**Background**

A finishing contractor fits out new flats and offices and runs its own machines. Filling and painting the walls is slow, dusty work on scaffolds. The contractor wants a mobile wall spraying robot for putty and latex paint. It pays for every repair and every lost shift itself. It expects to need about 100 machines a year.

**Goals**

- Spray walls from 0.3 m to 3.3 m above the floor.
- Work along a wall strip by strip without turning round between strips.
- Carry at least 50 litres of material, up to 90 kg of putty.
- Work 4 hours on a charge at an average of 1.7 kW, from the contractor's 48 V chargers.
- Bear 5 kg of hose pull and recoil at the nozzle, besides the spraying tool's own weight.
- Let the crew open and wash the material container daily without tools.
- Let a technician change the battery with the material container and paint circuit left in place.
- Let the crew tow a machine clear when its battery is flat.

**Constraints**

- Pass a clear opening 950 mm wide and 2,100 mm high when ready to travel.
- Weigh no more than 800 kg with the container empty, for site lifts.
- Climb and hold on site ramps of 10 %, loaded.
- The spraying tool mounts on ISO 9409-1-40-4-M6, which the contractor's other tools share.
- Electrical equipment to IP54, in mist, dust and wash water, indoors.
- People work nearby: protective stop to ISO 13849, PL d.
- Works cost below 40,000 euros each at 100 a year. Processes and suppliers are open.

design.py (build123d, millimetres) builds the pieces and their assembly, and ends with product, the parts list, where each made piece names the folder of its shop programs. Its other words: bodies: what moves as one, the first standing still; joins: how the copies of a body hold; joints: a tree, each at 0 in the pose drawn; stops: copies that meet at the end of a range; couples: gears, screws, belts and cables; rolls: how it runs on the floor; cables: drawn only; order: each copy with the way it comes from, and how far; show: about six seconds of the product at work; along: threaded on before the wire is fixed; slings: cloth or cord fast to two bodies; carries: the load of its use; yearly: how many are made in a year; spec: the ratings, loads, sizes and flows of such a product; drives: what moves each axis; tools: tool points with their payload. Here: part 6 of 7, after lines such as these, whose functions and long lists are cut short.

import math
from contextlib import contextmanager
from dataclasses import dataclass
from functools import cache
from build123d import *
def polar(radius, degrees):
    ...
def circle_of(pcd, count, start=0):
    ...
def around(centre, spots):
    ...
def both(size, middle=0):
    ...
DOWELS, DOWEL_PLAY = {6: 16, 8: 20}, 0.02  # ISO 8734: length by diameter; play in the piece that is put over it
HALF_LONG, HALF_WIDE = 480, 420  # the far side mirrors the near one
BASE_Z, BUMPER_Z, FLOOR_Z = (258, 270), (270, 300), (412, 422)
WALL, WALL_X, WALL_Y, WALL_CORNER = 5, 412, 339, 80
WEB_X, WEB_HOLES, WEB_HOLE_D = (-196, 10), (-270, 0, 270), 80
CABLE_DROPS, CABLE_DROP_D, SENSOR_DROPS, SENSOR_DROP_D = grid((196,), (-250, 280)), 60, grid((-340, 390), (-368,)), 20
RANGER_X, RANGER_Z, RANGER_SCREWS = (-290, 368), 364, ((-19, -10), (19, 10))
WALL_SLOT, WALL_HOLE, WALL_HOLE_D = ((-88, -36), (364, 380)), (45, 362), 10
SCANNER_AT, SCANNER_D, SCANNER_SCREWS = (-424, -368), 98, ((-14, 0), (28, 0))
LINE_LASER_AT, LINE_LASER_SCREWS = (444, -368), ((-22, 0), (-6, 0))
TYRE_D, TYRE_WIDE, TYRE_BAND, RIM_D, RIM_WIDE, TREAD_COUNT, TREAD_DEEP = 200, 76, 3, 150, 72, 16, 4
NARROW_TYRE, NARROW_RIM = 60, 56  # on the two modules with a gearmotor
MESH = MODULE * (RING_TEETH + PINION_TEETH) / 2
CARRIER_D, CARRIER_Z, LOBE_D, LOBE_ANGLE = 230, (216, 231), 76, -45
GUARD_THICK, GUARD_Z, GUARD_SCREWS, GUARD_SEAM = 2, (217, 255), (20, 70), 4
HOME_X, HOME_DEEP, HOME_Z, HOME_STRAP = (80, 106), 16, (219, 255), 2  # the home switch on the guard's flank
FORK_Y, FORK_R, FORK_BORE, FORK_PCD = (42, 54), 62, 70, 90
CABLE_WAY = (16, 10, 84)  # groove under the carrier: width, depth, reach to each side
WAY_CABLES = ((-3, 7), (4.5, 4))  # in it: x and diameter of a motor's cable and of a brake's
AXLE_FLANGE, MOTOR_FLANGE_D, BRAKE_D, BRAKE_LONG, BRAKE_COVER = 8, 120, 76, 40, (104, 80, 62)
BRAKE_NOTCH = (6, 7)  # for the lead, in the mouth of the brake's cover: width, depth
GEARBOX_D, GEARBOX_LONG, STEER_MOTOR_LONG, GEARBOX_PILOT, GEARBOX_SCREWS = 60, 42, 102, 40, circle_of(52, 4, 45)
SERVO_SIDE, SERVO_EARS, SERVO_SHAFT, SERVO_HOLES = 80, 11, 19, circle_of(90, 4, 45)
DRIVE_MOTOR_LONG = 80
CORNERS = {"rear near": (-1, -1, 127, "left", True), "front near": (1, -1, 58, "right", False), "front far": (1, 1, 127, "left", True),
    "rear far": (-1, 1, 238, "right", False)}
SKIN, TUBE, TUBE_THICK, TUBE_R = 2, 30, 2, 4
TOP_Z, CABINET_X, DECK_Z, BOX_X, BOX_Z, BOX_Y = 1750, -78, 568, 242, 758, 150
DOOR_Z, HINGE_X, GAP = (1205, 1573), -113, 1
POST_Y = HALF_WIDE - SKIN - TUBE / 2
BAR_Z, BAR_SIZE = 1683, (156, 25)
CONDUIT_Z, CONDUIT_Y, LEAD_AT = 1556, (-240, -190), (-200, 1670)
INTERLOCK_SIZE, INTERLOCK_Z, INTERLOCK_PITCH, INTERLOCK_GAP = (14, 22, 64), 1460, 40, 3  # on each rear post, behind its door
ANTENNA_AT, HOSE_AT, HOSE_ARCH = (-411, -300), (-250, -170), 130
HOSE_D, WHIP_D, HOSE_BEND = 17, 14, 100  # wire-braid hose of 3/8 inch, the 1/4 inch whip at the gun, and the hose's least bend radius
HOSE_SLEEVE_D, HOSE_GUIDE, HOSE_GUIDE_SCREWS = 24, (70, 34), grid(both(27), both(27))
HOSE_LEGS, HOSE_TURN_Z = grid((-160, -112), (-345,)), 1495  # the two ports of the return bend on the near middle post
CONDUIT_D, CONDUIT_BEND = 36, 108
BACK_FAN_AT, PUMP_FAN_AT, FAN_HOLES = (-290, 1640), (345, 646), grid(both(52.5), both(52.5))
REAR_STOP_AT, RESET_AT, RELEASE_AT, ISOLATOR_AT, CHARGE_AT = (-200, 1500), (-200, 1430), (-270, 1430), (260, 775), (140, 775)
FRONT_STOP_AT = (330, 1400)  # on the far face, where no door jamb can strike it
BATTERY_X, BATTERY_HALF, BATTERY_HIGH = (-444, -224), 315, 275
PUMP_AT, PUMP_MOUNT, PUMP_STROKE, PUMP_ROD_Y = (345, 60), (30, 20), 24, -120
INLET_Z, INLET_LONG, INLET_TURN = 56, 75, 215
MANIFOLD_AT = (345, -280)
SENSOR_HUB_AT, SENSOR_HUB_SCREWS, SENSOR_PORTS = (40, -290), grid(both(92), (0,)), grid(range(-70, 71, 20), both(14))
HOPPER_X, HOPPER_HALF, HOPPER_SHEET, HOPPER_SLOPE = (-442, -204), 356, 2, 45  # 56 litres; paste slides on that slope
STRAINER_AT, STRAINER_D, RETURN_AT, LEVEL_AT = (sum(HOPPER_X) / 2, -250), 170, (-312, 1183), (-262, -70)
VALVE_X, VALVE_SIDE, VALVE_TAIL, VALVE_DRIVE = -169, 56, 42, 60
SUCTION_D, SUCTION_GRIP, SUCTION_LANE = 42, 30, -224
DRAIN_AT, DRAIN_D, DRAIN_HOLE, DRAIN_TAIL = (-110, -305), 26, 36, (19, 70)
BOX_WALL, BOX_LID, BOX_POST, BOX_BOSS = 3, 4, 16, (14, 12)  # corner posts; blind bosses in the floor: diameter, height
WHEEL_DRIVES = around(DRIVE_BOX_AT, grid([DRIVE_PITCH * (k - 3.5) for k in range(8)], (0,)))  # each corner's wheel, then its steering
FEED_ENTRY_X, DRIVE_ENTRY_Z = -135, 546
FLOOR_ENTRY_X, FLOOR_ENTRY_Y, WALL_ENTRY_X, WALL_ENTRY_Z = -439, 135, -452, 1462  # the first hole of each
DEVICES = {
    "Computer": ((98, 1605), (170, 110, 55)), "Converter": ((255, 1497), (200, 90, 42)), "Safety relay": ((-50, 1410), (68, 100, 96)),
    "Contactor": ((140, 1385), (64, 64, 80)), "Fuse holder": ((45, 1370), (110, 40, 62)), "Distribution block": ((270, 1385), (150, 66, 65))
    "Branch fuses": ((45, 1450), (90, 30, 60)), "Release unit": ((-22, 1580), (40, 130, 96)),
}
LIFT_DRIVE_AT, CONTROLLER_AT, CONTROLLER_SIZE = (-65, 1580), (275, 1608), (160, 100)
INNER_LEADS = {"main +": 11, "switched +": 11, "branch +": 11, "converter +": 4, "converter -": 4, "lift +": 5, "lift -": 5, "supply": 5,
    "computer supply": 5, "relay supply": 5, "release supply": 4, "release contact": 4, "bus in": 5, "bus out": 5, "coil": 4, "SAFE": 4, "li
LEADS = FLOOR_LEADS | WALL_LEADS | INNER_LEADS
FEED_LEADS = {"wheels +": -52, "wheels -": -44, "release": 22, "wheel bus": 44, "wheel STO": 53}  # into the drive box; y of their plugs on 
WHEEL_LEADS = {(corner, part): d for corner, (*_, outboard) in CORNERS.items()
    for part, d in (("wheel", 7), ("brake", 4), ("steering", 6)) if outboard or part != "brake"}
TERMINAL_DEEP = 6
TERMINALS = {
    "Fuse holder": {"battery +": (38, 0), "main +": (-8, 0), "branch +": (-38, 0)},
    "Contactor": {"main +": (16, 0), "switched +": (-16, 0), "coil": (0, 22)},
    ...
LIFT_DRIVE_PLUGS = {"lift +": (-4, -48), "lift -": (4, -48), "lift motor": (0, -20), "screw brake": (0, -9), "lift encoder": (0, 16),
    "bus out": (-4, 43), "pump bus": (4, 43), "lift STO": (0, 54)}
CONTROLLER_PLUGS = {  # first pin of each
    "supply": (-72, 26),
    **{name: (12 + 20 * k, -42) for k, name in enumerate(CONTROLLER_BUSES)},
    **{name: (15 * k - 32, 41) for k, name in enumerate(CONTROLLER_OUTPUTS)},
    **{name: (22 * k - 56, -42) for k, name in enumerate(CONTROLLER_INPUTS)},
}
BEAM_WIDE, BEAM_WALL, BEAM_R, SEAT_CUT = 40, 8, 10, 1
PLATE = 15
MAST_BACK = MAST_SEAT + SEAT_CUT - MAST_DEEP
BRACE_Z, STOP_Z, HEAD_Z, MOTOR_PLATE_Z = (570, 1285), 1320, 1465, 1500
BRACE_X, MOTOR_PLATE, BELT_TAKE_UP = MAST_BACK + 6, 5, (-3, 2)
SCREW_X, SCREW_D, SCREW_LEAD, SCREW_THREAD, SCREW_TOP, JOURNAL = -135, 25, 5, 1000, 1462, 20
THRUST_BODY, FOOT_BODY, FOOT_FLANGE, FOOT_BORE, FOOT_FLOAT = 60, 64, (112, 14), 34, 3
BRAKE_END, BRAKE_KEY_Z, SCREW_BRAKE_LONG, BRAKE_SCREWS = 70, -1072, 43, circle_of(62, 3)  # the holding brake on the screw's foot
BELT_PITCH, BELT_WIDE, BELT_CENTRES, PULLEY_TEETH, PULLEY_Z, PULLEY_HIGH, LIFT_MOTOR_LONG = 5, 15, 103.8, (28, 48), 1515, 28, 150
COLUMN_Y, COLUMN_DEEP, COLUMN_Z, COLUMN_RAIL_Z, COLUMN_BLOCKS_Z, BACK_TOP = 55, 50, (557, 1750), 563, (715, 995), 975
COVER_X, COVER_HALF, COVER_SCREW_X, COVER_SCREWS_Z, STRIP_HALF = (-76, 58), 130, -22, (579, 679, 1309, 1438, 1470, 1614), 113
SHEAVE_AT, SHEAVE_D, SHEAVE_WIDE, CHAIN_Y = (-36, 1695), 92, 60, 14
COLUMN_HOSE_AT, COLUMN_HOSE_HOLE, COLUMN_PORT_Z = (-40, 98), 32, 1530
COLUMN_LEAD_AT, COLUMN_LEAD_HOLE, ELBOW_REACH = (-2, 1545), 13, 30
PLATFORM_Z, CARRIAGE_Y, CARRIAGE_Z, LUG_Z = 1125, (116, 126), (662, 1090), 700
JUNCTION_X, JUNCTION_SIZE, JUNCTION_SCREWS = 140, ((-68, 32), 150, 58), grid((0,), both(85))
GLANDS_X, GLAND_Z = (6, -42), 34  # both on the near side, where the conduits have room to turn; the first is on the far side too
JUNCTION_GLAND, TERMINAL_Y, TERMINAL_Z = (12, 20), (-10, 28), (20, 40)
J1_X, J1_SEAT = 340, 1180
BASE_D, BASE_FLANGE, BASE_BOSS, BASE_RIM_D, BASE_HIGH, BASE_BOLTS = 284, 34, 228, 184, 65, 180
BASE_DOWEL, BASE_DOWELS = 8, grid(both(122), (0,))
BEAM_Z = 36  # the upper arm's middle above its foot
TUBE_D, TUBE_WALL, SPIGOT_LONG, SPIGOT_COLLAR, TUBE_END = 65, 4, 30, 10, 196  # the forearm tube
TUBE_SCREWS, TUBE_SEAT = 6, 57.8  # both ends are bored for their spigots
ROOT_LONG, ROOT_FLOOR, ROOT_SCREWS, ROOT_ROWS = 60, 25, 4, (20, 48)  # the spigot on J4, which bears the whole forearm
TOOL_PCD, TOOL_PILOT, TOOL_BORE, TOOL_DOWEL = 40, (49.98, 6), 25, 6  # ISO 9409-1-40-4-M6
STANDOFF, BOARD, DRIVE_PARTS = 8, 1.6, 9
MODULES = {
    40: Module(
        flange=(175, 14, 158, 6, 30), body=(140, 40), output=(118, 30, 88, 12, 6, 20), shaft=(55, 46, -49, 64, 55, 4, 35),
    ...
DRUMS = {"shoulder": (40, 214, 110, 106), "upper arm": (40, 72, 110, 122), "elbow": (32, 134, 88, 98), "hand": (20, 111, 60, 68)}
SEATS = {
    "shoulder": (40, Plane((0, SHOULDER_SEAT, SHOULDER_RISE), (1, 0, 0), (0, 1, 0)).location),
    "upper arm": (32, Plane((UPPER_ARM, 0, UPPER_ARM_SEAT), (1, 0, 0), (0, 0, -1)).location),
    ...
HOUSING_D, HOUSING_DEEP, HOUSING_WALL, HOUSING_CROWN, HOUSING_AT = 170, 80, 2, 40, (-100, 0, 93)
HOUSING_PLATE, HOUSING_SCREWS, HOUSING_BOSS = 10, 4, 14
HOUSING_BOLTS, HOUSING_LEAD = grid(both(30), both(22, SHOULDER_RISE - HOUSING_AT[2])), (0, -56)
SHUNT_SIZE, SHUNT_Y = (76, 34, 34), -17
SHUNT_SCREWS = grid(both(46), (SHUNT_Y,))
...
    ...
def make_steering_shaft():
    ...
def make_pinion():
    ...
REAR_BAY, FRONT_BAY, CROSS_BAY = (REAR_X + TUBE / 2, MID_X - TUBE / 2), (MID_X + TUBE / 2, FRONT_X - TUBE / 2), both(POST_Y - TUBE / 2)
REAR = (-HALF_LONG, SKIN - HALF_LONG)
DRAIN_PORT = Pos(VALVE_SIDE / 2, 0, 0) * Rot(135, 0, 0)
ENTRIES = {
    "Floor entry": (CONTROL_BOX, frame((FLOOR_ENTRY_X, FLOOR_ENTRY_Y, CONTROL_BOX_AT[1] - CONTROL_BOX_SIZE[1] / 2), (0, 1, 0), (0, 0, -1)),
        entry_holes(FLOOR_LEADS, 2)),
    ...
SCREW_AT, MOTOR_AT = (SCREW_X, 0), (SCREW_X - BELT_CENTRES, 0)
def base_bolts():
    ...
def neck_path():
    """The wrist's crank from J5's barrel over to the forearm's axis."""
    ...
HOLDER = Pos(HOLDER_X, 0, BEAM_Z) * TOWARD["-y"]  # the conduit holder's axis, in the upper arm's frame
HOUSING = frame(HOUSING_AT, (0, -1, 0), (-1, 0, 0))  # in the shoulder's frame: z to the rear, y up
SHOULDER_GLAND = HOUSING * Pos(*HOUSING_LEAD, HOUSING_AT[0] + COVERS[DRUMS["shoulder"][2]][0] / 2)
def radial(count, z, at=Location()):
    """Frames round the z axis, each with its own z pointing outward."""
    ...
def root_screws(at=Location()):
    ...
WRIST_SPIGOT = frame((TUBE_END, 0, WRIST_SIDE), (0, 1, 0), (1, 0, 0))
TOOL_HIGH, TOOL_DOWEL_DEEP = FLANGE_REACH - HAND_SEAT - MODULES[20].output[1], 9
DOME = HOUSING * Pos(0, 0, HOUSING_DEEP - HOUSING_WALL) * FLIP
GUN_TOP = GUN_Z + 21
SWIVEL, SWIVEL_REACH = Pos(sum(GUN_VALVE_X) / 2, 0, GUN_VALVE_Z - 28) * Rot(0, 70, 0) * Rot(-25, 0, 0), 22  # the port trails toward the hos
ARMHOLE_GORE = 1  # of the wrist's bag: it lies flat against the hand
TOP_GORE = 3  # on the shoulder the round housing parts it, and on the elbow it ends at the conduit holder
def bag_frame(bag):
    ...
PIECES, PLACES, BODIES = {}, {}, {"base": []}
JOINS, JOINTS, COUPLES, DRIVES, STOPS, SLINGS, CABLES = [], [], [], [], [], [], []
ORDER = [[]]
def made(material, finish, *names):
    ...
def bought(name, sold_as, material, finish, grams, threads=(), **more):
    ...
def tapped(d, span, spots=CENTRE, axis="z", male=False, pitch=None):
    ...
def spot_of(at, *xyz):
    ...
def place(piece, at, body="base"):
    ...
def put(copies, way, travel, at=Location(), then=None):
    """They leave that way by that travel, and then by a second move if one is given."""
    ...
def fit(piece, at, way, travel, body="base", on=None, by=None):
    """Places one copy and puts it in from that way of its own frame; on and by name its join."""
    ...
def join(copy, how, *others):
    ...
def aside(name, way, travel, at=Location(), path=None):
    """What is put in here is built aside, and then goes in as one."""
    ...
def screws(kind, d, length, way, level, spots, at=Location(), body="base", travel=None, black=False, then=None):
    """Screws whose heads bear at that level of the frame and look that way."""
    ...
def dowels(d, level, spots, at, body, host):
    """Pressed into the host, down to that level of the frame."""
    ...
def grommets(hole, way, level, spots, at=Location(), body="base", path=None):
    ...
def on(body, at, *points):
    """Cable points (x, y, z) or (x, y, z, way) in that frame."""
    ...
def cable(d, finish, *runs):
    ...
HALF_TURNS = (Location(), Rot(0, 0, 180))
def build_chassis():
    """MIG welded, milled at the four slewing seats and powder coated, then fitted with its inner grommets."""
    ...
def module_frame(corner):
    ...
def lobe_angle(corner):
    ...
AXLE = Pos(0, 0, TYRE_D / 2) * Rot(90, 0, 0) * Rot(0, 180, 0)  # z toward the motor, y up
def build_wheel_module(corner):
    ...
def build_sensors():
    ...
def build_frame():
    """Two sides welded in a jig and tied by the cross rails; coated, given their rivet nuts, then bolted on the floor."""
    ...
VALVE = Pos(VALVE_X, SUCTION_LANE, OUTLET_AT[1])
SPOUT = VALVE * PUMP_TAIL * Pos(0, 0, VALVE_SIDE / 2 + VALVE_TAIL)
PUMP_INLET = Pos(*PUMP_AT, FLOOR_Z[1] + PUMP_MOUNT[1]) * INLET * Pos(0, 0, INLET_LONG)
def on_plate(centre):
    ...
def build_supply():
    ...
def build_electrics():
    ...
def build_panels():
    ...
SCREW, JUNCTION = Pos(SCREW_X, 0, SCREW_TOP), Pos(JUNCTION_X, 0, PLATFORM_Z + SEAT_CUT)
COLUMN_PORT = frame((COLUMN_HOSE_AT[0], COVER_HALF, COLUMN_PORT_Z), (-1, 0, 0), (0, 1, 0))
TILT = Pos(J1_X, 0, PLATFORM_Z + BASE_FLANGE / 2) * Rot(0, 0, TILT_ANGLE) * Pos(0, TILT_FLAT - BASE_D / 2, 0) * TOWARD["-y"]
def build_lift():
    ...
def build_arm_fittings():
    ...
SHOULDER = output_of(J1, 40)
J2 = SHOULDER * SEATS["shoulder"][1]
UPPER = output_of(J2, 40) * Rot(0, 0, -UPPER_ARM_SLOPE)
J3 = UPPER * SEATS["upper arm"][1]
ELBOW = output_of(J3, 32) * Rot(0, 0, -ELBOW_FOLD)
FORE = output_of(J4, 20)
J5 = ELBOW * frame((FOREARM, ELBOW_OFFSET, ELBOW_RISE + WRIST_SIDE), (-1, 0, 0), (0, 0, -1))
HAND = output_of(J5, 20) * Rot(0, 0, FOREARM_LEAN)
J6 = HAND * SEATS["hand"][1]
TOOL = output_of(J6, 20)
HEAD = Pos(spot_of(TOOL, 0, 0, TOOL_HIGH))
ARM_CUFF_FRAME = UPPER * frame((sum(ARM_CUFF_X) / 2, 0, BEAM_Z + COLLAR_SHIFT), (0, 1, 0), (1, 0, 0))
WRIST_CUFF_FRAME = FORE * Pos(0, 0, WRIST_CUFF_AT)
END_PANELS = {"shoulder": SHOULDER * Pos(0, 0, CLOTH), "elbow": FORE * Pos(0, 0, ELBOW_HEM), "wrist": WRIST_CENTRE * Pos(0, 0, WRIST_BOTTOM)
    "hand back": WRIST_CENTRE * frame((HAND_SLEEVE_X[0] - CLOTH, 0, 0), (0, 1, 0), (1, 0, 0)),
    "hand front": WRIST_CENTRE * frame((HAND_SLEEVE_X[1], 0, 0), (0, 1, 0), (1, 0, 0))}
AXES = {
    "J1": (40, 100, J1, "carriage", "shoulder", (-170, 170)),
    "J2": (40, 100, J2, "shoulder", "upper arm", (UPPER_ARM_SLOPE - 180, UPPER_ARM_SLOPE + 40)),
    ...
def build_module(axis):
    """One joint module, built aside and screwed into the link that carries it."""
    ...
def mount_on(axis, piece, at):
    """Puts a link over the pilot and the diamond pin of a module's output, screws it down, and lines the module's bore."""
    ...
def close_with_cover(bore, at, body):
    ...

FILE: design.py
def build_arm():
    base = Pos(J1_X, 0, PLATFORM_Z)
    dowels(BASE_DOWEL, -DOWELS[BASE_DOWEL] / 2, BASE_DOWELS, base, "carriage", "Platform-1")
    fit("Arm base", base, "+z", 20, "carriage")
    screws("Cap", 12, 35, "+z", BASE_FLANGE - 14, base_bolts(), base, "carriage")
    build_module("J1")
    for link, piece, at, before, axis in (("shoulder", "Shoulder", SHOULDER, "J1", "J2"), ("upper arm", "Upper arm", UPPER, "J2", "J3"),
        ("elbow", "Elbow", ELBOW, "J3", "J4")):
        mount_on(before, piece, at)
        build_module(axis)
        close_link(link, at, link)
    fit("Conduit holder", UPPER * HOLDER * Pos(0, 0, HOLDER_BOSS[1]) * Rot(0, 0, HOLDER_TURN), "+z", 20, "upper arm")
    spigot = mount_on("J4", "Forearm spigot", FORE)
    tube = fit("Forearm tube", FORE * Pos(0, 0, SPIGOT_COLLAR), "+z", ROOT_LONG + 5, "forearm", spigot, "glue")
    join(place("Wrist", J5, "forearm"), "glue", tube)
    put(["Wrist-1"], "+z", 35, FORE)
    for at in root_screws(FORE * Pos(0, 0, SPIGOT_COLLAR)) + radial(TUBE_SCREWS, SPIGOT_LONG / 2, J5 * WRIST_SPIGOT):
        screws("Button", 5, 10, "+z", TUBE_D / 2, CENTRE, at, "forearm")
    build_module("J5")
    close_link("wrist", J5, "forearm")
    mount_on("J5", "Hand", HAND)
    build_module("J6")
    close_link("hand", HAND, "hand")
    mount_on("J6", "Tool flange", TOOL)


def close_link(link, at, body):
    size, seat = SEATS[link]
    if link != "elbow":
        close_with_cover(MODULES[size].housing[0], at * seat * Pos(0, 0, MODULES[size].barrel[3]) * FLIP, body)
    if link != "wrist":
        close_with_cover(DRUMS[link][2], at * Pos(0, 0, DRUMS[link][1]), body)


def build_head():
    dowels(TOOL_DOWEL, TOOL_HIGH - TOOL_DOWEL_DEEP, [(TOOL_PCD / 2, 0)], TOOL, "head", "Tool flange-1")
    with aside("head bracket", "+x", 20):
        fit("Centring bush", HEAD * TOWARD["+x"], "-z", 15, "head", fit("Head bracket", HEAD, "+x", 0, "head"), "glue")
        fit("Head box", HEAD, "+x", 130, "head")
        put([place("Sensor spacer", HEAD * Pos(HEAD_SHEET, *spot) * TOWARD["+x"], "head") for spot in SPACER_SPOTS], "+x", 60)
        screws("Button", 5, 12, "-x", 0, SPACER_SPOTS + HEAD_BOX_SCREWS, HEAD, "head")
    screws("Cap", 6, 16, "+x", HEAD_SHEET, circle_of(TOOL_PCD, 4, 45), HEAD, "head")
    grommets(HEAD_HOLE, "+x", HEAD_SHEET, CENTRE, HEAD, "head")
    with aside("gun", "+x", 130):
        fit("Spray gun", HEAD, "+z", 0, "head")
        fit("Gun transducer", HEAD * Pos(*GUN_PORT[0], GUN_TOP), "+z", 15, "head")
    screws("Cap", 5, 12, "-z", HEAD_LOW, GUN_SCREWS, HEAD, "head")
    fit("Needle knob", HEAD, "-x", 30, "head")
    with aside("gun inlet", "-z", 20):
        fit("Gun filter", HEAD, "-z", 0, "head")
        fit("Gun valve", HEAD, "+x", 15, "head")
    put([place("Wall sensor", HEAD, "head")], "+z", 12, HEAD, [130, 0, 0])
    screws("Button", 5, 12, "+x", WALL_SENSOR[0][0] + SENSOR_EARS[1], SPACER_SPOTS, HEAD, "head")
    put([place("Head lamp", HEAD, "head"), place("Lamp lens", HEAD, "head")], "-z", 8.5, HEAD, [130, 0, 0])
    screws("Cap", 5, 12, "+z", HEAD_TOP, LAMP_SCREWS, HEAD, "head")


def build_housing():
    at = SHOULDER * HOUSING
    fit("Shoulder gland", SHOULDER * SHOULDER_GLAND, "+z", 15, "shoulder")
    with aside("housing plate", "+z", 15, at):
        fit("Housing plate", at, "+z", 0, "shoulder")
        grommets(20, "+z", HOUSING_PLATE, [HOUSING_LEAD], at, "shoulder")
        fit("Shunt regulator", at * Pos(0, 0, HOUSING_PLATE), "+z", 15, "shoulder")
        screws("Cap", 4, 10, "+z", HOUSING_PLATE + 3, SHUNT_SCREWS, at, "shoulder")
    screws("Cap", 5, 20, "+z", HOUSING_PLATE, HOUSING_BOLTS, at, "shoulder")
    fit("Housing dome", SHOULDER * DOME, "-z", 50, "shoulder")
    for screw in radial(HOUSING_SCREWS, HOUSING_PLATE / 2, at * Rot(0, 0, 45)):
        screws("Button", 4, 10, "+z", HOUSING_D / 2, CENTRE, screw, "shoulder")


bought("Conduit holder", "twin conduit clip 36 on a post with M8 stud and jam nut", "PA6", "black plastic", 70,
    tapped(HOLDER_STUD[0], (0, -HOLDER_STUD[1]), male=True))
bought("Cuff strap", "webbing band 8 wide with buckle", "fabric", "#4a4038 fabric", 10, flexible=True)
bought("Base cuff", "shirred elastic band, 15 wide", "fabric", "#8c7c6c fabric", 10, flexible=True)
bought("Ring cuff", "shirred elastic band, 15 wide, wound twice", "fabric", "#6c5c54 fabric", 12, flexible=True)
bought("Wrist cuff", "elastic band in a gathered casing, 15 wide", "fabric", "#8c7c6c fabric", 16, flexible=True)
bought("Upper arm cuff", "elastic band in a gathered casing, 23 wide", "fabric", "#a8907c fabric", 24, flexible=True)
made("foam", "black foam", "Cuff collar")


def cloth(name, at, body):
    made("fabric", "#c4502e fabric", name)
    ORDER[-1].append({"put": [copy := place(name, at, body)], "in_place": "tied"})
    return copy


def cuff(piece, at, body, *under):
    ORDER[-1].append({"put": [copy := place(piece, at, body)], "in_place": "wound"})
    join(copy, "tie", *under)
    return copy


def gores(bag, half, body, parted=None):
    """One ring of gores, each sewn to the one before it, but for the parted one: its seam lies wholly in the other half."""
    ring = [cloth(" ".join(filter(None, (bag.capitalize(), half, f"gore {k + 1}"))), bag_frame(bag), body) for k in range(len(BAGS[bag].gores))]
    JOINS.extend([ring[k - 1], gore, "sew"] for k, gore in enumerate(ring) if k != parted)
    return ring


def build_jacket():
    """Sewn up on the bench, laid round the arm and closed; five elastic cuffs keep it there, and between them it follows the joints."""
    collars = [fit("Cuff collar", ARM_CUFF_FRAME * Rot(0, turn, 0), "+x", COLLAR[0], "upper arm", "Upper arm-1", "glue") for turn in (0, 180)]
    base = cuff("Base cuff", SHOULDER * Pos(0, 0, 2 * CLOTH), "shoulder", "Shoulder-1")
    middle = cuff("Upper arm cuff", ARM_CUFF_FRAME, "upper arm", *collars)
    elbow = cuff("Ring cuff", FORE * Pos(0, 0, ELBOW_HEM + CLOTH), "elbow", "Cuff ring J4-1")
    wrist = cuff("Wrist cuff", WRIST_CUFF_FRAME, "forearm", "Forearm tube-1")
    tool = cuff("Ring cuff", END_PANELS["hand front"] * Pos(0, 0, CLOTH), "hand", "Cuff ring J6-1")
    for bag, end, parted in (("shoulder", base, (2, 6)), ("elbow", elbow, (1, None))):
        near, far = gores(bag, "near", bag, parted[0]), gores(bag, "far", "upper arm", parted[1])
        JOINS.extend([a, b, "sew"] for a, b in zip(near, far))
        SLINGS.extend([gore, bag, "upper arm"] for gore in near)
        if bag == "shoulder":
            near[TOP_GORE] = cloth(f"Shoulder low gore {TOP_GORE + 1}", bag_frame(bag), bag)
            join(near[TOP_GORE], "sew", near[TOP_GORE - 1], near[TOP_GORE + 1])
        else:
            del far[TOP_GORE]
        join(cloth(f"{bag.capitalize()} end panel", END_PANELS[bag], bag), "sew", end, *near)
        join(middle, "sew", *far)
    join(sleeve := cloth("Forearm sleeve", FORE, "forearm"), "sew", elbow, wrist)
    SLINGS.append([sleeve, "forearm", "elbow"])
    bag = gores("wrist", "", "forearm")
    join(wrist, "sew", *bag)
    join(cloth("Wrist end panel", END_PANELS["wrist"], "forearm"), "sew", *bag)
    ends = [cloth(f"Hand {end} panel", END_PANELS[f"hand {end}"], "hand") for end in ("back", "front")]
    join(sleeve := cloth("Hand sleeve", END_PANELS["hand back"], "hand"), "sew", *ends, bag[ARMHOLE_GORE])
    join(ends[1], "sew", tool)
    join(bag[ARMHOLE_GORE], "sew", *ends)
    SLINGS.append([bag[ARMHOLE_GORE], "forearm", "hand"])
    cuff("Cuff strap", WRIST_CUFF_FRAME * Pos(*WRIST_CUFF_SHIFT, CUFF_WIDE / 2), "forearm", wrist)


# ======== Cables and hoses ========
RED, DARK, GREY, SERVO, HOSE = "red rubber", "black rubber", "grey rubber", "#e07820 rubber", "#50545a rubber"
HERE = Location()
# Lanes: before the devices in the control box, under it and before the hopper for each row of its floor entry, behind the mast,
# over the drive box, and through the webs
BOX_LANE, RIBBONS, MAST_LANE, HIGH_Z, IN_CHASSIS_Z = -458, ((-180, 1254), (-162, 1268)), -211, 700, 345
DRIVE_PLUG_Z = FLOOR_Z[1] + BOX_WALL + 98


def laid(d, *corners, body="base", at=HERE, radius=None):
    """Points along straight runs, with each corner bent to that radius, or to three and a half diameters."""
    corners = [Vector(c) for c, after in zip(corners, [*corners[1:], None]) if c != after]
    runs = [b - a for a, b in zip(corners, corners[1:])]
    wanted = [0, *((radius or 3.5 * d) * math.tan(math.radians(a.get_angle(b) / 2)) for a, b in zip(runs, runs[1:])), 0]
    shares = [min(1, 0.98 * run.length / (a + b + 1e-6)) for run, a, b in zip(runs, wanted, wanted[1:])]
    spots = [(corners[0], runs[0])]
    for k, (corner, a, b) in enumerate(zip(corners[1:], runs, runs[1:])):
        back = wanted[k + 1] * min(shares[k:k + 2])
        if back > 0.5:
            spots += [(corner - a.normalized() * back, a), (corner + b.normalized() * back, b)]
    turn = Rot(*at.orientation)
    return [[body, spot_of(at, *p), spot_of(turn, *way.normalized())] for p, way in [*spots, (corners[-1], runs[-1])]]


def lead(d, finish, *corners, body="base", at=HERE, radius=None):
    cable(d, finish, laid(d, *corners, body=body, at=at, radius=radius))


def riding(body, points):
    return [[body, *rest] for _, *rest in points]


def socket(name):
    """The top of a plug on the controller board."""
    u, v = CONTROLLER_PLUGS[name]
    return tuple(spot_of(on_plate(CONTROLLER_AT), u + 2, v, STANDOFF + BOARD + 8.6))


def terminals(name):
    """Where a lead ends in the control box."""
    ends = [tuple(spot_of(on_plate(centre), *TERMINALS[device][name], deep - TERMINAL_DEEP))
        for device, (centre, (_, _, deep)) in DEVICES.items() if name in TERMINALS[device]]
    ends += [tuple(spot_of(on_plate(LIFT_DRIVE_AT), *LIFT_DRIVE_PLUGS[name], 98))] if name in LIFT_DRIVE_PLUGS else []
    return ends + [socket(name)] if name in CONTROLLER_PLUGS else ends


def colour(name):
    return {"+": RED, "-": DARK}.get(name[-1], SERVO if name in ("lift motor", "lift encoder") else GREY)


def entry_hole(entry, name, out=0):
    """On the axis of a lead's hole in a cable entry, that far outside the box."""
    _, wall, passing = ENTRIES[entry]
    return tuple(spot_of(wall, *passing[name][:2], out))


def out_of_floor(name):
    """From its terminal through the control box's floor, to the corner under it at which it turns forward; and the x at which its row drops."""
    (start,), (x, y, _) = terminals(name), entry_hole("Floor entry", name)
    lane, z = RIBBONS[x > FLOOR_ENTRY_X]
    inside = [(x, *start[1:])] if start[1] == y else [(BOX_LANE, *start[1:]), entry_hole("Floor entry", name, -6 - 3.5 * LEADS[name])]
    return [start, *inside, (x, y, z)], lane


def dropped(name, *corners):
    """Out of the control box, over the hopper's lid, down before the hopper to the first corner, and on along the others."""
    run, lane = out_of_floor(name)
    (_, y, z), first = run[-1], corners[0]
    return [*run, (lane, y, z), (lane, y, 1150), (*first[:2], 930), *corners]


def out_of_wall(name, *corners):
    """From its terminal through the control box's near wall, and on along the corners."""
    start, = terminals(name)
    return [start, (BOX_LANE, *start[1:]), entry_hole("Wall entry", name, -6 - 3.5 * LEADS[name]), entry_hole("Wall entry", name, 40), *corners]


def wire(name, corners, finish=None):
    lead(LEADS[name], finish or colour(name), *corners)


def wire_supply():
    battery, isolator = BATTERY_X[1] + 24, SKIN - HALF_LONG + 48
    y, z = ISOLATOR_AT
    lead(11, RED, (battery, 235, 630), (-150, 235, 630), (-150, 235, 740), (-360, 235, 740), (isolator, y, z - 4))
    wire("battery +", dropped("battery +", (-180, y, 810), (-360, y, 810), (isolator, y, z + 4)))
    wire("battery -", dropped("battery -", (-155, 205, 630), (battery, 205, 630)))
    for name in INNER_LEADS:
        a, b = terminals(name)
        wire(name, [a, (BOX_LANE, *a[1:]), (BOX_LANE, *b[1:]), b])
    lamp = socket("LAMP")  # its cores join the gun's lead
    lead(3, DARK, lamp, (BOX_LANE, *lamp[1:]), *out_of_wall("GUN")[2:3], entry_hole("Wall entry", "GUN"))
    for name, side in (("charge +", -1), ("charge -", 1)):
        y, z = CHARGE_AT[0] + 3.5 * side, CHARGE_AT[1]
        wire(name, dropped(name, (-170, y, z), (34 - HALF_LONG, y, z)))
    for name, y, z in (("pump +", 184, 480), ("pump -", 175, 480), ("pump bus", 166, 500), ("pump STO", 159, 500)):
        wire(name, dropped(name, (-125, y, HIGH_Z), (190, y, HIGH_Z), (190, y, z), (PUMP_AT[0] - 55, y, z)))
    for name, dy in FEED_LEADS.items():  # into the drive box, and from drive to drive; the brake release only to those of the wheels
        plugs = [(x, y + dy) for x, y in WHEEL_DRIVES[::1 + (name == "release")]]
        into, out = ([[(x + side, y, DRIVE_ENTRY_Z), (x + side, y, DRIVE_PLUG_Z)] for x, y in plugs] for side in (4, -4))
        wire(name, dropped(name, entry_hole("Feed entry", name, 32), entry_hole("Feed entry", name, -14), *into[0]))
        for a, b in zip(out, into[1:]):
            wire(name, a[::-1] + b)

def wire_wheels():
    drop, passing = CABLE_DROPS[1], list(ENTRIES["Wheel entry"][2])
    (big, _), (small, _) = WAY_CABLES
    axle_z, plug_z, way_z = TYRE_D / 2, CARRIER_Z[0] - GEARBOX_LONG - STEER_MOTOR_LONG + 56, CARRIER_Z[0] + CABLE_WAY[1] / 2
    motor_y, brake_y = FORK_Y[1] + AXLE_FLANGE + DRIVE_MOTOR_LONG - 25, -FORK_Y[1] - AXLE_FLANGE - BRAKE_NOTCH[1] / 2

    def in_way(x, side):
        """Down the steering hub, and out along the carrier's groove through its grip."""
        return [(side * x, side * 6, 262), (side * x, side * 6, way_z), (side * x, side * (FORK_Y[1] + 12), way_z)]

    for n, (corner, (sx, sy, _, _, outboard)) in enumerate(CORNERS.items()):
        at, fork, (lobe_x, lobe_y) = module_frame(corner), f"{corner} fork", polar(MESH, lobe_angle(corner))
        if outboard:
            motor = [(big, 90, 200), (big, motor_y, 190), (big, motor_y, axle_z + SERVO_SIDE / 2 + 14)]
        else:  # over the gearmotor, and down into the plug on its side
            x, y, z = spot_of(AXLE * Pos(-6, 0, FORK_Y[1]), *GEARMOTOR_PLUG)
            motor = [(big, 88, CARRIER_Z[0] - 5), (big, y, CARRIER_Z[0] - 5), (x, y, CARRIER_Z[0] - 5), (x, y, z)]
        below = {
            "wheel": in_way(big, 1) + motor,
            "steering": in_way(big, -1) + [(-big, -95, 200), (lobe_x, lobe_y - 72, 185), (lobe_x, lobe_y - 37, plug_z + 30), (lobe_x, lobe_y - 37, plug_z)],
            "brake": in_way(small, -1) + [(-small, brake_y - 8, 195), (0, brake_y, 170), (0, brake_y, axle_z + BRAKE_D / 2)],
        }
        x, y, z = spot_of(flanks(lobe_angle(corner))[0][0], sum(HOME_X) / 2, CARRIER_D / 2 + GUARD_THICK + HOME_DEEP / 2, HOME_Z[0])
        lead(3, GREY, (x, y, z), (x, y, z - 22), (x, lobe_y - 52, 172), (lobe_x + 9, lobe_y - 37, plug_z + 16), (lobe_x + 9, lobe_y - 37, plug_z),
            body=fork, at=at)  # the home switch, on spare cores of the steering motor's cable
        for k, (part, run) in enumerate(below.items()):
            if d := WHEEL_LEADS.get(name := (corner, part)):
                x, y = around(WHEEL_DRIVES[2 * n + (part == "steering")], [(0, 11 if part == "brake" else -16)])[0]
                place_in_drop = passing.index(name)
                down = around(drop, [(9 * (place_in_drop % 2) + 3, 4 * place_in_drop - 18)])[0]
                (hub_x, hub_y, _), z, lane = spot_of(at, *run[0]), IN_CHASSIS_Z + 8 * (k - 1), sy * WEB_HOLES[2] + 9 * (k - 1)
                webs = [(WEB_X[1] + 50, lane, z), (WEB_X[0] - 40, lane, z)] * (sx < 0)
                above = laid(d, (x, y, DRIVE_PLUG_Z), (x, y, DRIVE_ENTRY_Z), entry_hole("Wheel entry", name, -14),
                    (down[0], *entry_hole("Wheel entry", name)[1:]), (*down, 470), (*down, z), *webs, (hub_x, hub_y, z), (hub_x, hub_y, 285))
                cable(d, DARK if part == "brake" else SERVO, above, laid(d, *run, body=fork, at=at))


def wire_sensors():
    ports, over = iter(around(SENSOR_HUB_AT, SENSOR_PORTS)), 525
    low, near = FLOOR_Z[1] + 43, SUCTION_LANE - 44

    def at_hub():
        x, y = next(ports)
        return [(x, y, over), (x, y, FLOOR_Z[1] + 34)]

    def behind_mast(y, k):
        """From that y along the lane between battery and mast, and between the suction hose and the drain toward the hub; k is its place in the bundle."""
        x, z = MAST_LANE + 7 * (k % 3 - 1), low + 20 + 7 * (k // 3)
        return [(x, y, z), (x, near, z), (-80, near, z + 10)]

    def up_from(unit, side, dy=0):
        """From a scanner or line laser of that side up through the floor."""
        (x, y), (start, down) = SENSOR_DROPS[unit], ((SCANNER_AT[0] + 62, 28), (LINE_LASER_AT[0] - 30, 36))[unit]
        return [(-side * u, -side * (y + dy), z) for u, z in ((start, FLOOR_Z[0] - down), (x, FLOOR_Z[0] - down), (x, low))]

    wire("hub", dropped("hub", (-180, 150, 760), (MAST_LANE, 150, 680), *behind_mast(150, 1), *at_hub()))  # data and 24 V
    to_hub = lambda *corners: lead(5, GREY, *corners, *at_hub())
    for k, z in enumerate(BRACE_Z):
        y, back = 60 + 10 * k, MAST_BACK - 7
        hang = [(MAST_BACK - 34, y, z - 40), (back, y, z - 70), (back, y, 740), (MAST_LANE, y, 680)] if k else []
        to_hub((BRACE_X - 20, 40, z), (MAST_BACK - 34, 40, z), *hang, *behind_mast(y if k else 40, 2 * k))
    top, y = DOOR_Z[0] + 2 * HOPPER_SHEET + 52, LEVEL_AT[1]
    to_hub((*LEVEL_AT, top), (*LEVEL_AT, top + 25), (MAST_BACK - 7, y, top + 25), (MAST_BACK - 7, y, 740), (MAST_LANE, y, 680), *behind_mast(y, 3))
    x, y, z = spot_of(VALVE, VALVE_SIDE / 2, 38, (VALVE_SIDE + VALVE_DRIVE) / 2)
    to_hub((x, y, z), (x, y + 25, z), (MAST_LANE, y + 25, z - 20), *behind_mast(y + 25, 4))
    run = up_from(1, 1)
    to_hub(*run, (MAST_LANE, run[-1][1], low), *behind_mast(300, 5))
    run = up_from(0, -1, 3)
    to_hub(*run, (MAST_LANE, run[-1][1], low), *behind_mast(0, 6)[1:])
    run = up_from(0, 1, 3)
    to_hub(*run, (232, run[-1][1], low), (232, -215, low), (170, -300, over))
    run = up_from(1, -1)
    to_hub(*run, (250, run[-1][1], low), (170, -330, over))
    x, y = MANIFOLD_AT
    to_hub((x + 80, y, low + 19), (x + 102, y, low + 19), (x + 102, -200, low + 7), (240, -200, low + 7), (170, -285, over))
    for turn, side in zip(HALF_TURNS, (-1, 1)):
        wall, slot_x = -WALL_Y - 11, sum(WALL_SLOT[0]) / 2
        outside = ([(RANGER_X[0] + 50, wall, RANGER_Z), (slot_x - 25, wall - 1, RANGER_Z + 8), (slot_x + 10, 8 - WALL_Y, RANGER_Z + 8),
            (slot_x + 25, -285, RANGER_Z)],
            [(RANGER_X[1] - 50, wall, RANGER_Z), (270, wall, RANGER_Z - 2), (150, wall - 4, 335), (WALL_HOLE[0], wall - 22, WALL_HOLE[1]),
            (WALL_HOLE[0], -285, WALL_HOLE[1])])
        for k, run in enumerate(outside):
            x, y = around(CABLE_DROPS[0], [(16 * k - 8, 10 * side)])[0]
            across = [(100 + 10 * k, 270, RANGER_Z)] * (side > 0)
            to_hub(*[tuple(spot_of(turn, *p)) for p in run], *across, (x, y, RANGER_Z), (x, y, over))
    # Each scanner's two safety outputs go straight to the safety relay
    run = up_from(0, -1, -3)
    wire("near scanner", dropped("near scanner", (-170, 135, 760), (MAST_LANE, 135, 680), (MAST_LANE, 135, low + 42),
        (MAST_LANE, run[-1][1], low + 42), *run[::-1]))
    run = up_from(0, 1, -3)
    y = run[-1][1]
    wire("far scanner", dropped("far scanner", (-125, y, HIGH_Z + 10), (195, y, HIGH_Z + 10), (195, y, low), *run[::-1]))
    x, y = MANIFOLD_AT
    wire("DUMP", dropped("DUMP", (-125, 194, HIGH_Z), (174, 194, HIGH_Z), (174, 194, low), (174, -206, low), (x + 110, -206, low),
        (x + 90, -376, low + 8), (x, -376, FLOOR_Z[1] + 40), (x, y - 70, FLOOR_Z[1] + 40)))


def wire_cabinet():
    bar, inside, over, stem = (CABINET_X - HALF_LONG) / 2 - 10, HALF_WIDE - 16, TOP_Z - 50, 46 - HALF_LONG
    switch = (REAR_BAY[0] + INTERLOCK_SIZE[0] / 2, INTERLOCK_Z - INTERLOCK_SIZE[2] / 2)

    def under_box(name, x, *corners):
        """Out of the control box's floor, forward to that x, and on along the corners."""
        run, _ = out_of_floor(name)
        return [*run, (x, *run[-1][1:]), *corners]

    wire("BAR_FAR", under_box("BAR_FAR", bar, (bar, inside - 40, BAR_Z), (bar, inside, BAR_Z)), DARK)
    wire("BAR_NEAR", out_of_wall("BAR_NEAR", (bar, 40 - inside, BAR_Z), (bar, -inside, BAR_Z)), DARK)
    y, z = around(BACK_FAN_AT, [(50, 40)])[0]
    wire("FAN_BACK", out_of_wall("FAN_BACK", (-420, y + 40, z), (-420, y, z), (REAR[1] + 25, y, z)), DARK)
    x, z = around(PUMP_FAN_AT, [(-50, 40)])[0]
    wire("FAN_PUMP", dropped("FAN_PUMP", (-125, 350, z), (x, 350, z), (x, HALF_WIDE - SKIN - 25, z)), DARK)
    for name, (y, z) in (("reset", RESET_AT), ("rear stop", REAR_STOP_AT), ("release key", RELEASE_AT)):
        wire(name, out_of_wall(name, (-390, -160, z), (-390, y, z), (stem, y, z)))
    y, z = FRONT_STOP_AT
    wire("front stop", under_box("front stop", -170, (-170, y, z), (CABINET_X - 46, y, z)))
    x, z = switch
    wire("near door", out_of_wall("near door", (-410, -170, z - 30), (x, -POST_Y, z - 30), (x, -POST_Y, z)))
    wire("far door", under_box("far door", -380, (x, POST_Y, RIBBONS[1][1]), (x, POST_Y, z)))
    wire("antenna", out_of_wall("antenna", (*ANTENNA_AT, over), (*ANTENNA_AT, TOP_Z - 14)), DARK)
    for name, dz in (("lift motor", -8), ("lift encoder", 8)):  # power and brake; encoder
        x, z = MOTOR_AT[0], MOTOR_PLATE_Z - LIFT_MOTOR_LONG + 25 + dz
        wire(name, under_box(name, x, (x, entry_hole("Floor entry", name)[1], z), (x, SERVO_SIDE / 2 + 14, z)))
    (x, y), z = around(CABLE_DROPS[1], [(-12, 0)])[0], FLOOR_Z[1] - FOOT_FLANGE[1] - SCREW_BRAKE_LONG / 2
    wire("screw brake", dropped("screw brake", (-125, y, HIGH_Z), (x, y, HIGH_Z), (x, y, IN_CHASSIS_Z - 18),
        (-50, y - 18, IN_CHASSIS_Z - 18), (SCREW_X, 150, z), (SCREW_X, BRAKE_D / 2, z)), DARK)  # with its pulse sensor


def wire_lift():
    """Chains, and the two conduits with the arm's cables in them. These hang free from their glands on the cabinet, and their bights
    rise with the column: each is over 1.2 m long, and the carriage's glands are 1 m away at full lift."""
    (x, z), r = SHEAVE_AT, SHEAVE_D / 2
    for y in both(CHAIN_Y):
        over = [(x - r, y, z, "+z"), (x, y, z + r, "+x"), (x + r, y, z, "-z")]
        cable(11.6, "blackened steel", on("base", HERE, (x - r, y, HEAD_Z + PLATE + 24, "+z")), on("column", HERE, *over),
            on("carriage", HERE, (x + r, y, LUG_Z + PLATE + 24, "-z")))
    loops, ends, gland_z = [], [], PLATFORM_Z + SEAT_CUT + GLAND_Z
    for y, gland, (front, bottom) in zip(CONDUIT_Y, GLANDS_X, ((236, 851), (185, 873))):
        x, r = JUNCTION_X + gland, (front + 54) / 2
        bight = laid(CONDUIT_D, (-54, y, 1240), (-54, y, bottom), (front - r, y, bottom), radius=r - 3, body="column")
        rise = laid(CONDUIT_D, (front - r, y, bottom), (front, y, bottom), (front, y, bottom + r), radius=r - 3, body="column")
        turn = laid(CONDUIT_D, (front, y, bottom + r), (front, y, gland_z - 75), (x, y + 50, gland_z), (x, -JUNCTION_SIZE[1] / 2 + 10, gland_z),
            radius=CONDUIT_BEND, body="carriage")
        loops.append(bight[1:-1] + rise[2:-1] + turn[1:])
        ends.append(on("carriage", JUNCTION, (gland, TERMINAL_Y[0], GLAND_Z, "+y")))
    for y, loop, end, cores in zip(CONDUIT_Y, loops, ends, (("arm +", "arm -"), ("arm logic", "TILT"))):
        conduit = on("base", HERE, (CABINET_X - 20, y, CONDUIT_Z, "+x"), (CABINET_X + 2, y, CONDUIT_Z - 1), (-44, y, 1490, "-z")) + loop
        cable(CONDUIT_D, DARK, conduit)
        for name in cores:
            z = entry_hole("Wall entry", name)[2]
            cable(LEADS[name], colour(name), laid(LEADS[name], *out_of_wall(name, (-290, y - 30, z), (-170, y, CONDUIT_Z), (-120, y, CONDUIT_Z))), conduit, end)
    for k, (name, y) in enumerate(zip(("arm bus", "arm STO"), both(4, LEAD_AT[0]))):
        d, z = LEADS[name], entry_hole("Wall entry", name)[2]
        feed = laid(d, *out_of_wall(name, (-290, y - 20, z), (-170, y, LEAD_AT[1]), (CABINET_X - 10, y, LEAD_AT[1])))
        cable(d, DARK, feed, on("base", HERE, (-56, y, 1650), (-40, y - 10 * k - 8, 1580), (-32, CONDUIT_Y[k == 0] + 22 - 44 * k, 1480, "-z")),
            on("column", HERE, (-52, CONDUIT_Y[k == 0] + 22 - 44 * k, 1060, "-z")), loops[k == 0], ends[k == 0])


def wire_arm():
    """Through the hollow joints, as single cores: one fused pair from drive to drive for J1 to J3 and another for J4 to J6,
    the bus with STO and 24 V, and the lead for the lamp and the gun."""
    sockets = {}
    for axis, (size, _, at, body, _, _) in AXES.items():
        m = MODULES[size]
        d, back = m.brake[0] + 2, m.levels[5] - BOARD
        mid, outside = (d + m.tube[0] + 4) / 4, m.motor[0] / 2 + 3
        sockets[axis] = mid, back - DRIVE_PARTS, m.output[1] + m.foot
        plug, core = (mid + 0.07 * d, 0, back - DRIVE_PARTS / 2), m.leads[0]
        for k, (y, dz) in enumerate(circle_of(1.2 * core, 3, 90)):  # the three phases
            z, lane = m.lead_z + dz, outside + 8 + dz
            lead(core, SERVO, (outside - 9, y, z), (lane, y, z), (lane, y, back + 6), (outside - 2, core * (0, -1, 1)[k], plug[2]),
                (plug[0], core * (0, -1, 1)[k], plug[2]), body=body, at=at)
        lead(2, DARK, (m.brake[0] / 2, 5, m.levels[4] + 5), (m.brake[0] / 2 + 8, 5, m.levels[4] + 5), (m.brake[0] / 2 + 8, 5, plug[2]),
            (plug[0], 5, plug[2]), body=body, at=at)

    def up_the_tube(axis, x, y):
        (_, back, top), (_, _, at, body, turns, _) = sockets[axis], AXES[axis]
        return on(body, at, (x, y, back, "+z"), (x, y, -10, "+z")) + on(turns, at, (x, y, top - 2, "+z"))

    def out_of(axis, x):
        (mid, back, _), (_, _, at, body, _, _) = sockets[axis], AXES[axis]
        return on(body, at, (x, mid, back, "-z"), (x, mid / 2, back - mid / 2 - 1, "-y"))

    def into(axis, x):
        (mid, back, _), (_, _, at, body, _, _) = sockets[axis], AXES[axis]
        return on(body, at, (x, -mid - 12, back - 12, "+y"), (x, -mid, back, "+z"))

    def past_drive(axis, x):
        (mid, back, _), (_, _, at, body, _, _) = sockets[axis], AXES[axis]
        return into(axis, x)[:axis in ("J1", "J3", "J5")] + on(body, at, (x, -mid / 2 - 3, back - mid / 2 - 1, "+y"))

    def links(x):
        """The way to each axis from the one before, that far to the side of the bundle's middle."""
        crank = [tuple(neck_path() @ t) for t in (1, 0.8, 0.6, 0.4, 0.25)]
        return {
            "J1": on("carriage", HERE, (JUNCTION_X, x, PLATFORM_Z + TERMINAL_Z[0], "-z"), (JUNCTION_X, x, 1105, "-z"), (175, x, 1075, "+x"),
            (240, -40 + x, 1072), (300, -62 + x / 2, 1058)),
            "J2": on("shoulder", SHOULDER, (x, -12, 34), (x, -40, 44)) + on("shoulder", J2, (x, 68, -128), (x, 20, -148), (x, -25, -150)),
            "J3": on("upper arm", UPPER, (22, x, BEAM_Z, "+x"), (385, x, BEAM_Z, "+x")) + on("upper arm", J3, (-64, x, -60), (-53, -16 + x / 2, -94),
            (-36, -30 + x / 2, -112), (-18, -40 + x / 2, -122)),
            "J4": on("elbow", ELBOW, (x, 0, 40)),
            "J5": on("forearm", J5, *((u, x, w) for u, _, w in crank), (41, x, -62), (34, -14 + x, -82), (20, -18 + x, -94), (10, -25 + x, -101)),
            "J6": on("hand", HAND, (x, -12, 19), (x, -27, 22)) + on("hand", J6, (x, 31, -93), (x, 12, -108), (x, -14, -109)),
        }

    def run(d, finish, x, y, fed):
        """A core that lies at x, y in the cable tubes and is plugged into the drives of those axes; gives what runs on past J6."""
        start = []
        for axis, way in links(x).items():
            if axis in fed:
                cable(d, finish, start, way, into(axis, x))
                if axis == fed[-1]:
                    return []
                start = out_of(axis, x) + up_the_tube(axis, x, y)
            else:
                start += way + past_drive(axis, x) + up_the_tube(axis, x, y)
        return start

    axes = list(AXES)
    for finish, side in ((RED, -1), (DARK, 1)):
        run(4.6, finish, 7 * side, 0, axes[:3])
        run(3, finish, 3 * side, -0.9, axes[3:])
    run(4.5, GREY, 0, 2.4, axes)
    rear = SHOULDER * HOUSING
    cable(5, DARK, laid(5, (0, SHUNT_Y, HOUSING_PLATE + 18), (*HOUSING_LEAD, HOUSING_PLATE + 18), (*HOUSING_LEAD, -52), body="shoulder", at=rear),
        links(-14)["J2"][1:], into("J2", -12))  # the shunt regulator, on the bus terminals of J2's drive
    (_, box_x), _, (box_z, _) = HEAD_BOX
    cable(3, DARK, run(3, DARK, 0, -3, ()), laid(3, (HEAD_SHEET + 2, 0, 0), (box_x - 8, 0, 0), (box_x - 8, 0, box_z - 4), body="head", at=HEAD))
    sensor, lamp, transducer, coil = ((box_x + PLUG_LONG - 2, y, z, "+x") for y, z in HEAD_BOX_PORTS)
    cable(3, GREY, on("head", HEAD, lamp, (53, -42, 53), (60, -52, 66), (68, -40, 86), (78, -12, 88), (*LAMP_GLAND[0], HEAD_TOP + 2, "-z")))
    cable(3, DARK, on("head", HEAD, coil, (53, 40, 44), (46, 42, 10), (34, 16, 0), (sum(COIL_PLUG[:2]) / 2, 6, COIL_PLUG[2] - 1, "-z")))
    cable(3, DARK, on("head", HEAD, transducer, (51, 24, 18), (53, 16, 2), (60, 4, 3), (*GUN_PORT[0], GUN_TOP + 34, "-z")))
    cable(3, DARK, on("head", HEAD, sensor, (51, -30, 20), (46, -28, -2), (50, -22, -17), (WALL_SENSOR[0][0] - PLUG_LONG + 2, -21, -20, "+x")))
    cable(5, DARK, on("carriage", TILT, (0, -36, 9, "-y")),
        on("carriage", HERE, (329, -140, 1082), (266, -140, 1106), (218, -126, 1138), (200, -84, 1145), (JUNCTION_X + JUNCTION_SIZE[0][1], -60, 1145, "-x")))


def lay_hoses():
    floor, (px, py), (mx, my) = FLOOR_Z[1], PUMP_AT, MANIFOLD_AT
    deck, rod, spout, inlet = floor + PUMP_MOUNT[1], py + PUMP_ROD_Y, spot_of(SPOUT, 0, 0, 0), spot_of(PUMP_INLET, 0, 0, 0)
    turn_x = px + (SUCTION_LANE - rod) / math.tan(math.radians(INLET_TURN))
    lead(SUCTION_D, DARK, spout, (*spout[:2], inlet[2]), (turn_x, SUCTION_LANE, inlet[2]), inlet)
    lead(HOSE_D, DARK, (px, rod - 55, deck + 108), (px, rod - 85, deck + 108), (mx, my + 78, floor + 100), (mx, my + 48, floor + 100), radius=HOSE_BEND)
    drain = spot_of(VALVE * DRAIN_PORT, 0, 0, DRAIN_TAIL[1])
    lead(DRAIN_D, DARK, drain, (drain[0], DRAIN_AT[1], drain[2] + DRAIN_AT[1] - drain[1]), (*DRAIN_AT, 560), (*DRAIN_AT, BASE_Z[0] - 15))
    y, z = RETURN_AT
    lead(12, DARK, (mx - 58, my + 12, floor + 36), (245, my + 12, floor + 36), (215, -372, floor + 48), (-186, -372, floor + 48), (-186, -372, 750),
        (-186, y, 900), (-158, y, 1080), (-158, y, z), (HOPPER_X[1] - 12, y, z))

    def hose(*corners, body="base"):
        return laid(HOSE_D, *corners, body=body, radius=HOSE_BEND)

    (riser, down), up, z = HOSE_LEGS, (-182, -150), floor + 70
    cable(HOSE_D, HOSE, hose((mx - 58, my - 12, z), (240, my - 12, z), (160, riser[1], z), (*riser, z), (*riser, HOSE_TURN_Z)))
    # The bight hangs before the hopper. It pays out up to 750 as the column rises, which takes 560, and its weight draws the hose back
    bight = hose((*down, HOSE_TURN_Z - 60), (*down, 950), (*up, 950), (*up, 1350), (*HOSE_AT, 1600), (*HOSE_AT, TOP_Z - 50))
    half, rise = (Vector(*COLUMN_HOSE_AT) - Vector(*HOSE_AT)) / 2, Vector(0, 0, HOSE_ARCH)  # the arch is half an ellipse
    arch = [["base", spot_of(Pos(*HOSE_AT, TOP_Z), *(half * (1 - c) + rise * s)), spot_of(HERE, *(half * s + rise * c).normalized())]
        for c, s in (polar(1, angle) for angle in (0, 60, 90, 120, 180))]
    sleeved = bight + arch[:1] + riding("column", arch[1:]) + on("column", HERE, (*COLUMN_HOSE_AT, COLUMN_Z[1] - 15, "-z"))
    cable(HOSE_SLEEVE_D, "#1c3f8f rubber", sleeved)
    # Down the column outside its far beam, which keeps both off the chains; out of its side, and in a bow to the carriage
    cable(HOSE_D, HOSE, on("base", HERE, (*down, HOSE_TURN_Z, "-z")), sleeved, on("column", COLUMN_PORT, (0, ELBOW_REACH, COLUMN_HOSE_AT[1] - COVER_HALF, "-y")))
    port = tuple(spot_of(COLUMN_PORT, 0, 0, ELBOW_REACH))
    bow = hose(port, (port[0], 275, port[2]), (78, 250, 1310), (78, 250, 1098), (286, 250, 1098), (286, 250, 1205))
    bow = riding("column", bow[:3]) + riding("carriage", bow[3:])
    d, (x, z), inside = LEADS["GUN"], COLUMN_LEAD_AT, COLUMN_HOSE_AT[1] - 4
    feed = laid(d, *out_of_wall("GUN", (-290, -280, 1580), (down[0], down[1] + 28, 1580), (down[0], down[1] + 28, HOSE_TURN_Z)))
    through = laid(d, (*COLUMN_HOSE_AT, 1720), (x, inside, 1660), (x, inside, z), (x, 215, z), (62, 262, 1420), body="column")
    cable(d, HOSE, feed, sleeved, through[1:], on("carriage", HERE, (104, 250, 1315)),
        on("carriage", JUNCTION, (-14, 120, 135), (*JUNCTION_GLAND, 70, "-z"), (*JUNCTION_GLAND, TERMINAL_Z[1], "-z")))
    # Two conduits side by side: the outer one from the junction box's gland, and tied to it the inner one, in whose open end the hose enters
    clip = [on("upper arm", PLACES["Conduit holder"][0], (0, y, HOLDER_RISE - HOLDER_BOSS[1], "+x")) for y in both(HOLDER_PITCH / 2)]
    root = on("carriage", JUNCTION, (GLANDS_X[0], 60, GLAND_Z, "+y")) + on("carriage", HERE, (150, 175, 1160), (215, 275, 1210))
    root += on("shoulder", HERE, (298, 286, 1345), (385, 251, 1446)) + on("upper arm", HERE, (474, 210, 1510)) + clip[1]
    mouth = on("carriage", HERE, (286, 250, 1215, "+z")) + on("shoulder", HERE, (312, 246, 1345), (385, 215, 1444)) + on("upper arm", HERE,
        (462, 176, 1505)) + clip[0]
    outer = root + on("upper arm", HERE, (632, 72, 1574)) + on("elbow", HERE, (708, -62, 1547), (796, -105, 1504), (879, -105, 1451),
        (920, -100, 1359)) + on("forearm", HERE, (945, -110, 1200), (947, -180, 1054), (930, -230, 937))
    inner = on("upper arm", HERE, (625, 46, 1556)) + on("elbow", HERE, (706, -78, 1508), (796, -119, 1473), (867, -134, 1427),
        (910, -135, 1350)) + on("forearm", HERE, (935, -145, 1200), (937, -215, 1054), (918, -262, 937))
    last = (860, -240, 812)
    tail = on("forearm", HERE, last) + laid(HOSE_D, last, (778, -200, 703), body="forearm")[1:]
    outer += on("forearm", HERE, (905, -222, 829), (879, -190, 780))
    cable(34, DARK, outer)
    cable(32, DARK, mouth, inner, tail)
    cable(HOSE_D, HOSE, bow, mouth, inner, tail)
    whip = (766, -162, 636), (857, -87, 572), (975, -54, 620)
    cable(WHIP_D, HOSE, tail[-1:], on("head", HERE, *whip), on("head", HEAD * SWIVEL, (0, 0, -SWIVEL_REACH - 30, "+z"), (0, 0, -SWIVEL_REACH, "+z")))
    # The outer conduit carries the head's sensor cable, which leaves its end and is tied along the whip; both let the wrist turn
    (back, front), wide, heights = HEAD_BOX
    cable(6, DARK, on("carriage", JUNCTION, (GLANDS_X[0], TERMINAL_Y[1], GLAND_Z, "+y")), outer, on("forearm", HERE, (846, -182, 748), (792, -180, 690)),
        on("head", HERE, *((x + 7, y - 4, z + 9) for x, y, z in whip)),
        on("head", HEAD, (12, -56, -205), (10, -54, -120, "+z"), (10, -54, -20, "+z"), (16, -62, 28),
            ((back + front) / 2, -wide / 2 - 6, sum(heights) / 2, "+y")))


build_chassis()
WHEELS = [build_wheel_module(corner) for corner in CORNERS]
build_sensors()
build_frame()
build_supply()
build_electrics()
build_lift()
build_panels()
build_arm()
build_arm_fittings()
build_housing()
build_head()
build_jacket()
for lay in (wire_supply, wire_wheels, wire_sensors, wire_cabinet, wire_lift, wire_arm, lay_hoses):
    lay()

if __name__ == "__main__":
    assembly = Compound(children=[
        PLACES["Base plate"][0] * make_base_plate(),  # Base plate-1
        *[at * make_chassis_wall() for at in PLACES["Chassis wall"]],  # Chassis wall
        *[at * make_chassis_web() for at in PLACES["Chassis web"]],  # Chassis web
        *[at * make_bumper_bar() for at in PLACES["Bumper bar"]],  # Bumper bar
        *[at * make_bumper_tube() for at in PLACES["Bumper tube"]],  # Bumper tube
        PLACES["Floor plate"][0] * make_floor_plate(),  # Floor plate-1
        *[at * make_grommet(60) for at in PLACES["Grommet 60"]],  # Grommet 60
        *[at * make_grommet(80) for at in PLACES["Grommet 80"]],  # Grommet 80
        *[at * make_ring_gear() for at in PLACES["Ring gear"]],  # Ring gear
        *[at * make_slew_outer_ring() for at in PLACES["Slew outer ring"]],  # Slew outer ring
        *[at * make_slew_inner_ring() for at in PLACES["Slew inner ring"]],  # Slew inner ring

        *[at * make_cap_screw(5, 30) for at in PLACES["Cap screw M5x30"]],  # Cap screw M5x30
        *[at * make_steering_hub() for at in PLACES["Steering hub"]],  # Steering hub
        *[at * make_carrier_left() for at in PLACES["Carrier left"]],  # Carrier left
        *[at * make_steering_motor() for at in PLACES["Steering motor"]],  # Steering motor
        *[at * make_steering_gearbox() for at in PLACES["Steering gearbox"]],  # Steering gearbox
        *[at * make_steering_shaft() for at in PLACES["Steering shaft"]],  # Steering shaft
        *[at * make_sunk_screw(5, 25) for at in PLACES["Sunk screw M5x25"]],  # Sunk screw M5x25
        *[at * make_pinion() for at in PLACES["Pinion"]],  # Pinion
        *[at * make_set_screw(5, 6) for at in PLACES["Set screw M5x6"]],  # Set screw M5x6
        *[at * make_gear_guard() for at in PLACES["Gear guard"]],  # Gear guard
        *[at * make_guard_lid() for at in PLACES["Guard lid"]],  # Guard lid
        *[at * make_home_switch() for at in PLACES["Home switch"]],  # Home switch
        *[at * make_home_lamp() for at in PLACES["Home lamp"]],  # Home lamp
        *[at * make_button_screw(4, 10) for at in PLACES["Button screw M4x10"]],  # Button screw M4x10
        *[at * make_button_screw(4, 8) for at in PLACES["Button screw M4x8"]],  # Button screw M4x8
        *[at * make_sunk_screw(5, 30) for at in PLACES["Sunk screw M5x30"]],  # Sunk screw M5x30
        *[at * make_cable_grip() for at in PLACES["Cable grip"]],  # Cable grip
        *[at * make_cable_cover() for at in PLACES["Cable cover"]],  # Cable cover
        *[at * make_fork_bridge() for at in PLACES["Fork bridge"]],  # Fork bridge
        *[at * make_sunk_screw(6, 30) for at in PLACES["Sunk screw M6x30"]],  # Sunk screw M6x30
        *[at * make_hub_spindle() for at in PLACES["Hub spindle"]],  # Hub spindle
        *[at * make_hub_drum() for at in PLACES["Hub drum"]],  # Hub drum
        *[at * make_hub_sun_shaft() for at in PLACES["Hub sun shaft"]],  # Hub sun shaft
        *[at * make_rim() for at in PLACES["Rim"]],  # Rim
        *[at * make_cap_screw(5, 20) for at in PLACES["Cap screw M5x20"]],  # Cap screw M5x20
        *[at * make_tyre(TYRE_WIDE) for at in PLACES["Tyre"]],  # Tyre
        *[at * make_tyre_band(TYRE_WIDE) for at in PLACES["Tyre band"]],  # Tyre band
        *[at * make_fork_plate() for at in PLACES["Fork plate"]],  # Fork plate
        *[at * make_sunk_screw(6, 20) for at in PLACES["Sunk screw M6x20"]],  # Sunk screw M6x20
        *[at * make_motor_flange() for at in PLACES["Motor flange"]],  # Motor flange
        *[at * make_drive_motor() for at in PLACES["Drive motor"]],  # Drive motor
        *[at * make_drive_motor_rotor() for at in PLACES["Drive motor rotor"]],  # Drive motor rotor
        *[at * make_cap_screw(6, 30) for at in PLACES["Cap screw M6x30"]],  # Cap screw M6x30
        *[at * make_brake_flange() for at in PLACES["Brake flange"]],  # Brake flange
        *[at * make_wheel_brake() for at in PLACES["Wheel brake"]],  # Wheel brake
        *[at * make_wheel_brake_disc() for at in PLACES["Wheel brake disc"]],  # Wheel brake disc
        *[at * make_brake_cover() for at in PLACES["Brake cover"]],  # Brake cover
        *[at * make_cap_screw(6, 80) for at in PLACES["Cap screw M6x80"]],  # Cap screw M6x80
        *[at * make_cap_screw(8, 30) for at in PLACES["Cap screw M8x30"]],  # Cap screw M8x30
        *[at * make_carrier_right() for at in PLACES["Carrier right"]],  # Carrier right
        *[at * make_narrow_rim() for at in PLACES["Narrow rim"]],  # Narrow rim
        *[at * make_tyre(NARROW_TYRE) for at in PLACES["Narrow tyre"]],  # Narrow tyre
        *[at * make_tyre_band(NARROW_TYRE) for at in PLACES["Narrow tyre band"]],  # Narrow tyre band
        *[at * make_gearmotor() for at in PLACES["Gearmotor"]],  # Gearmotor
        *[at * make_gearmotor_shaft() for at in PLACES["Gearmotor shaft"]],  # Gearmotor shaft
        PLACES["Grommet 36"][0] * make_grommet(36),  # Grommet 36-1
        *[at * make_grommet(20) for at in PLACES["Grommet 20"]],  # Grommet 20
        *[at * make_grommet(10) for at in PLACES["Grommet 10"]],  # Grommet 10
        *[at * make_slot_grommet() for at in PLACES["Slot grommet"]],  # Slot grommet
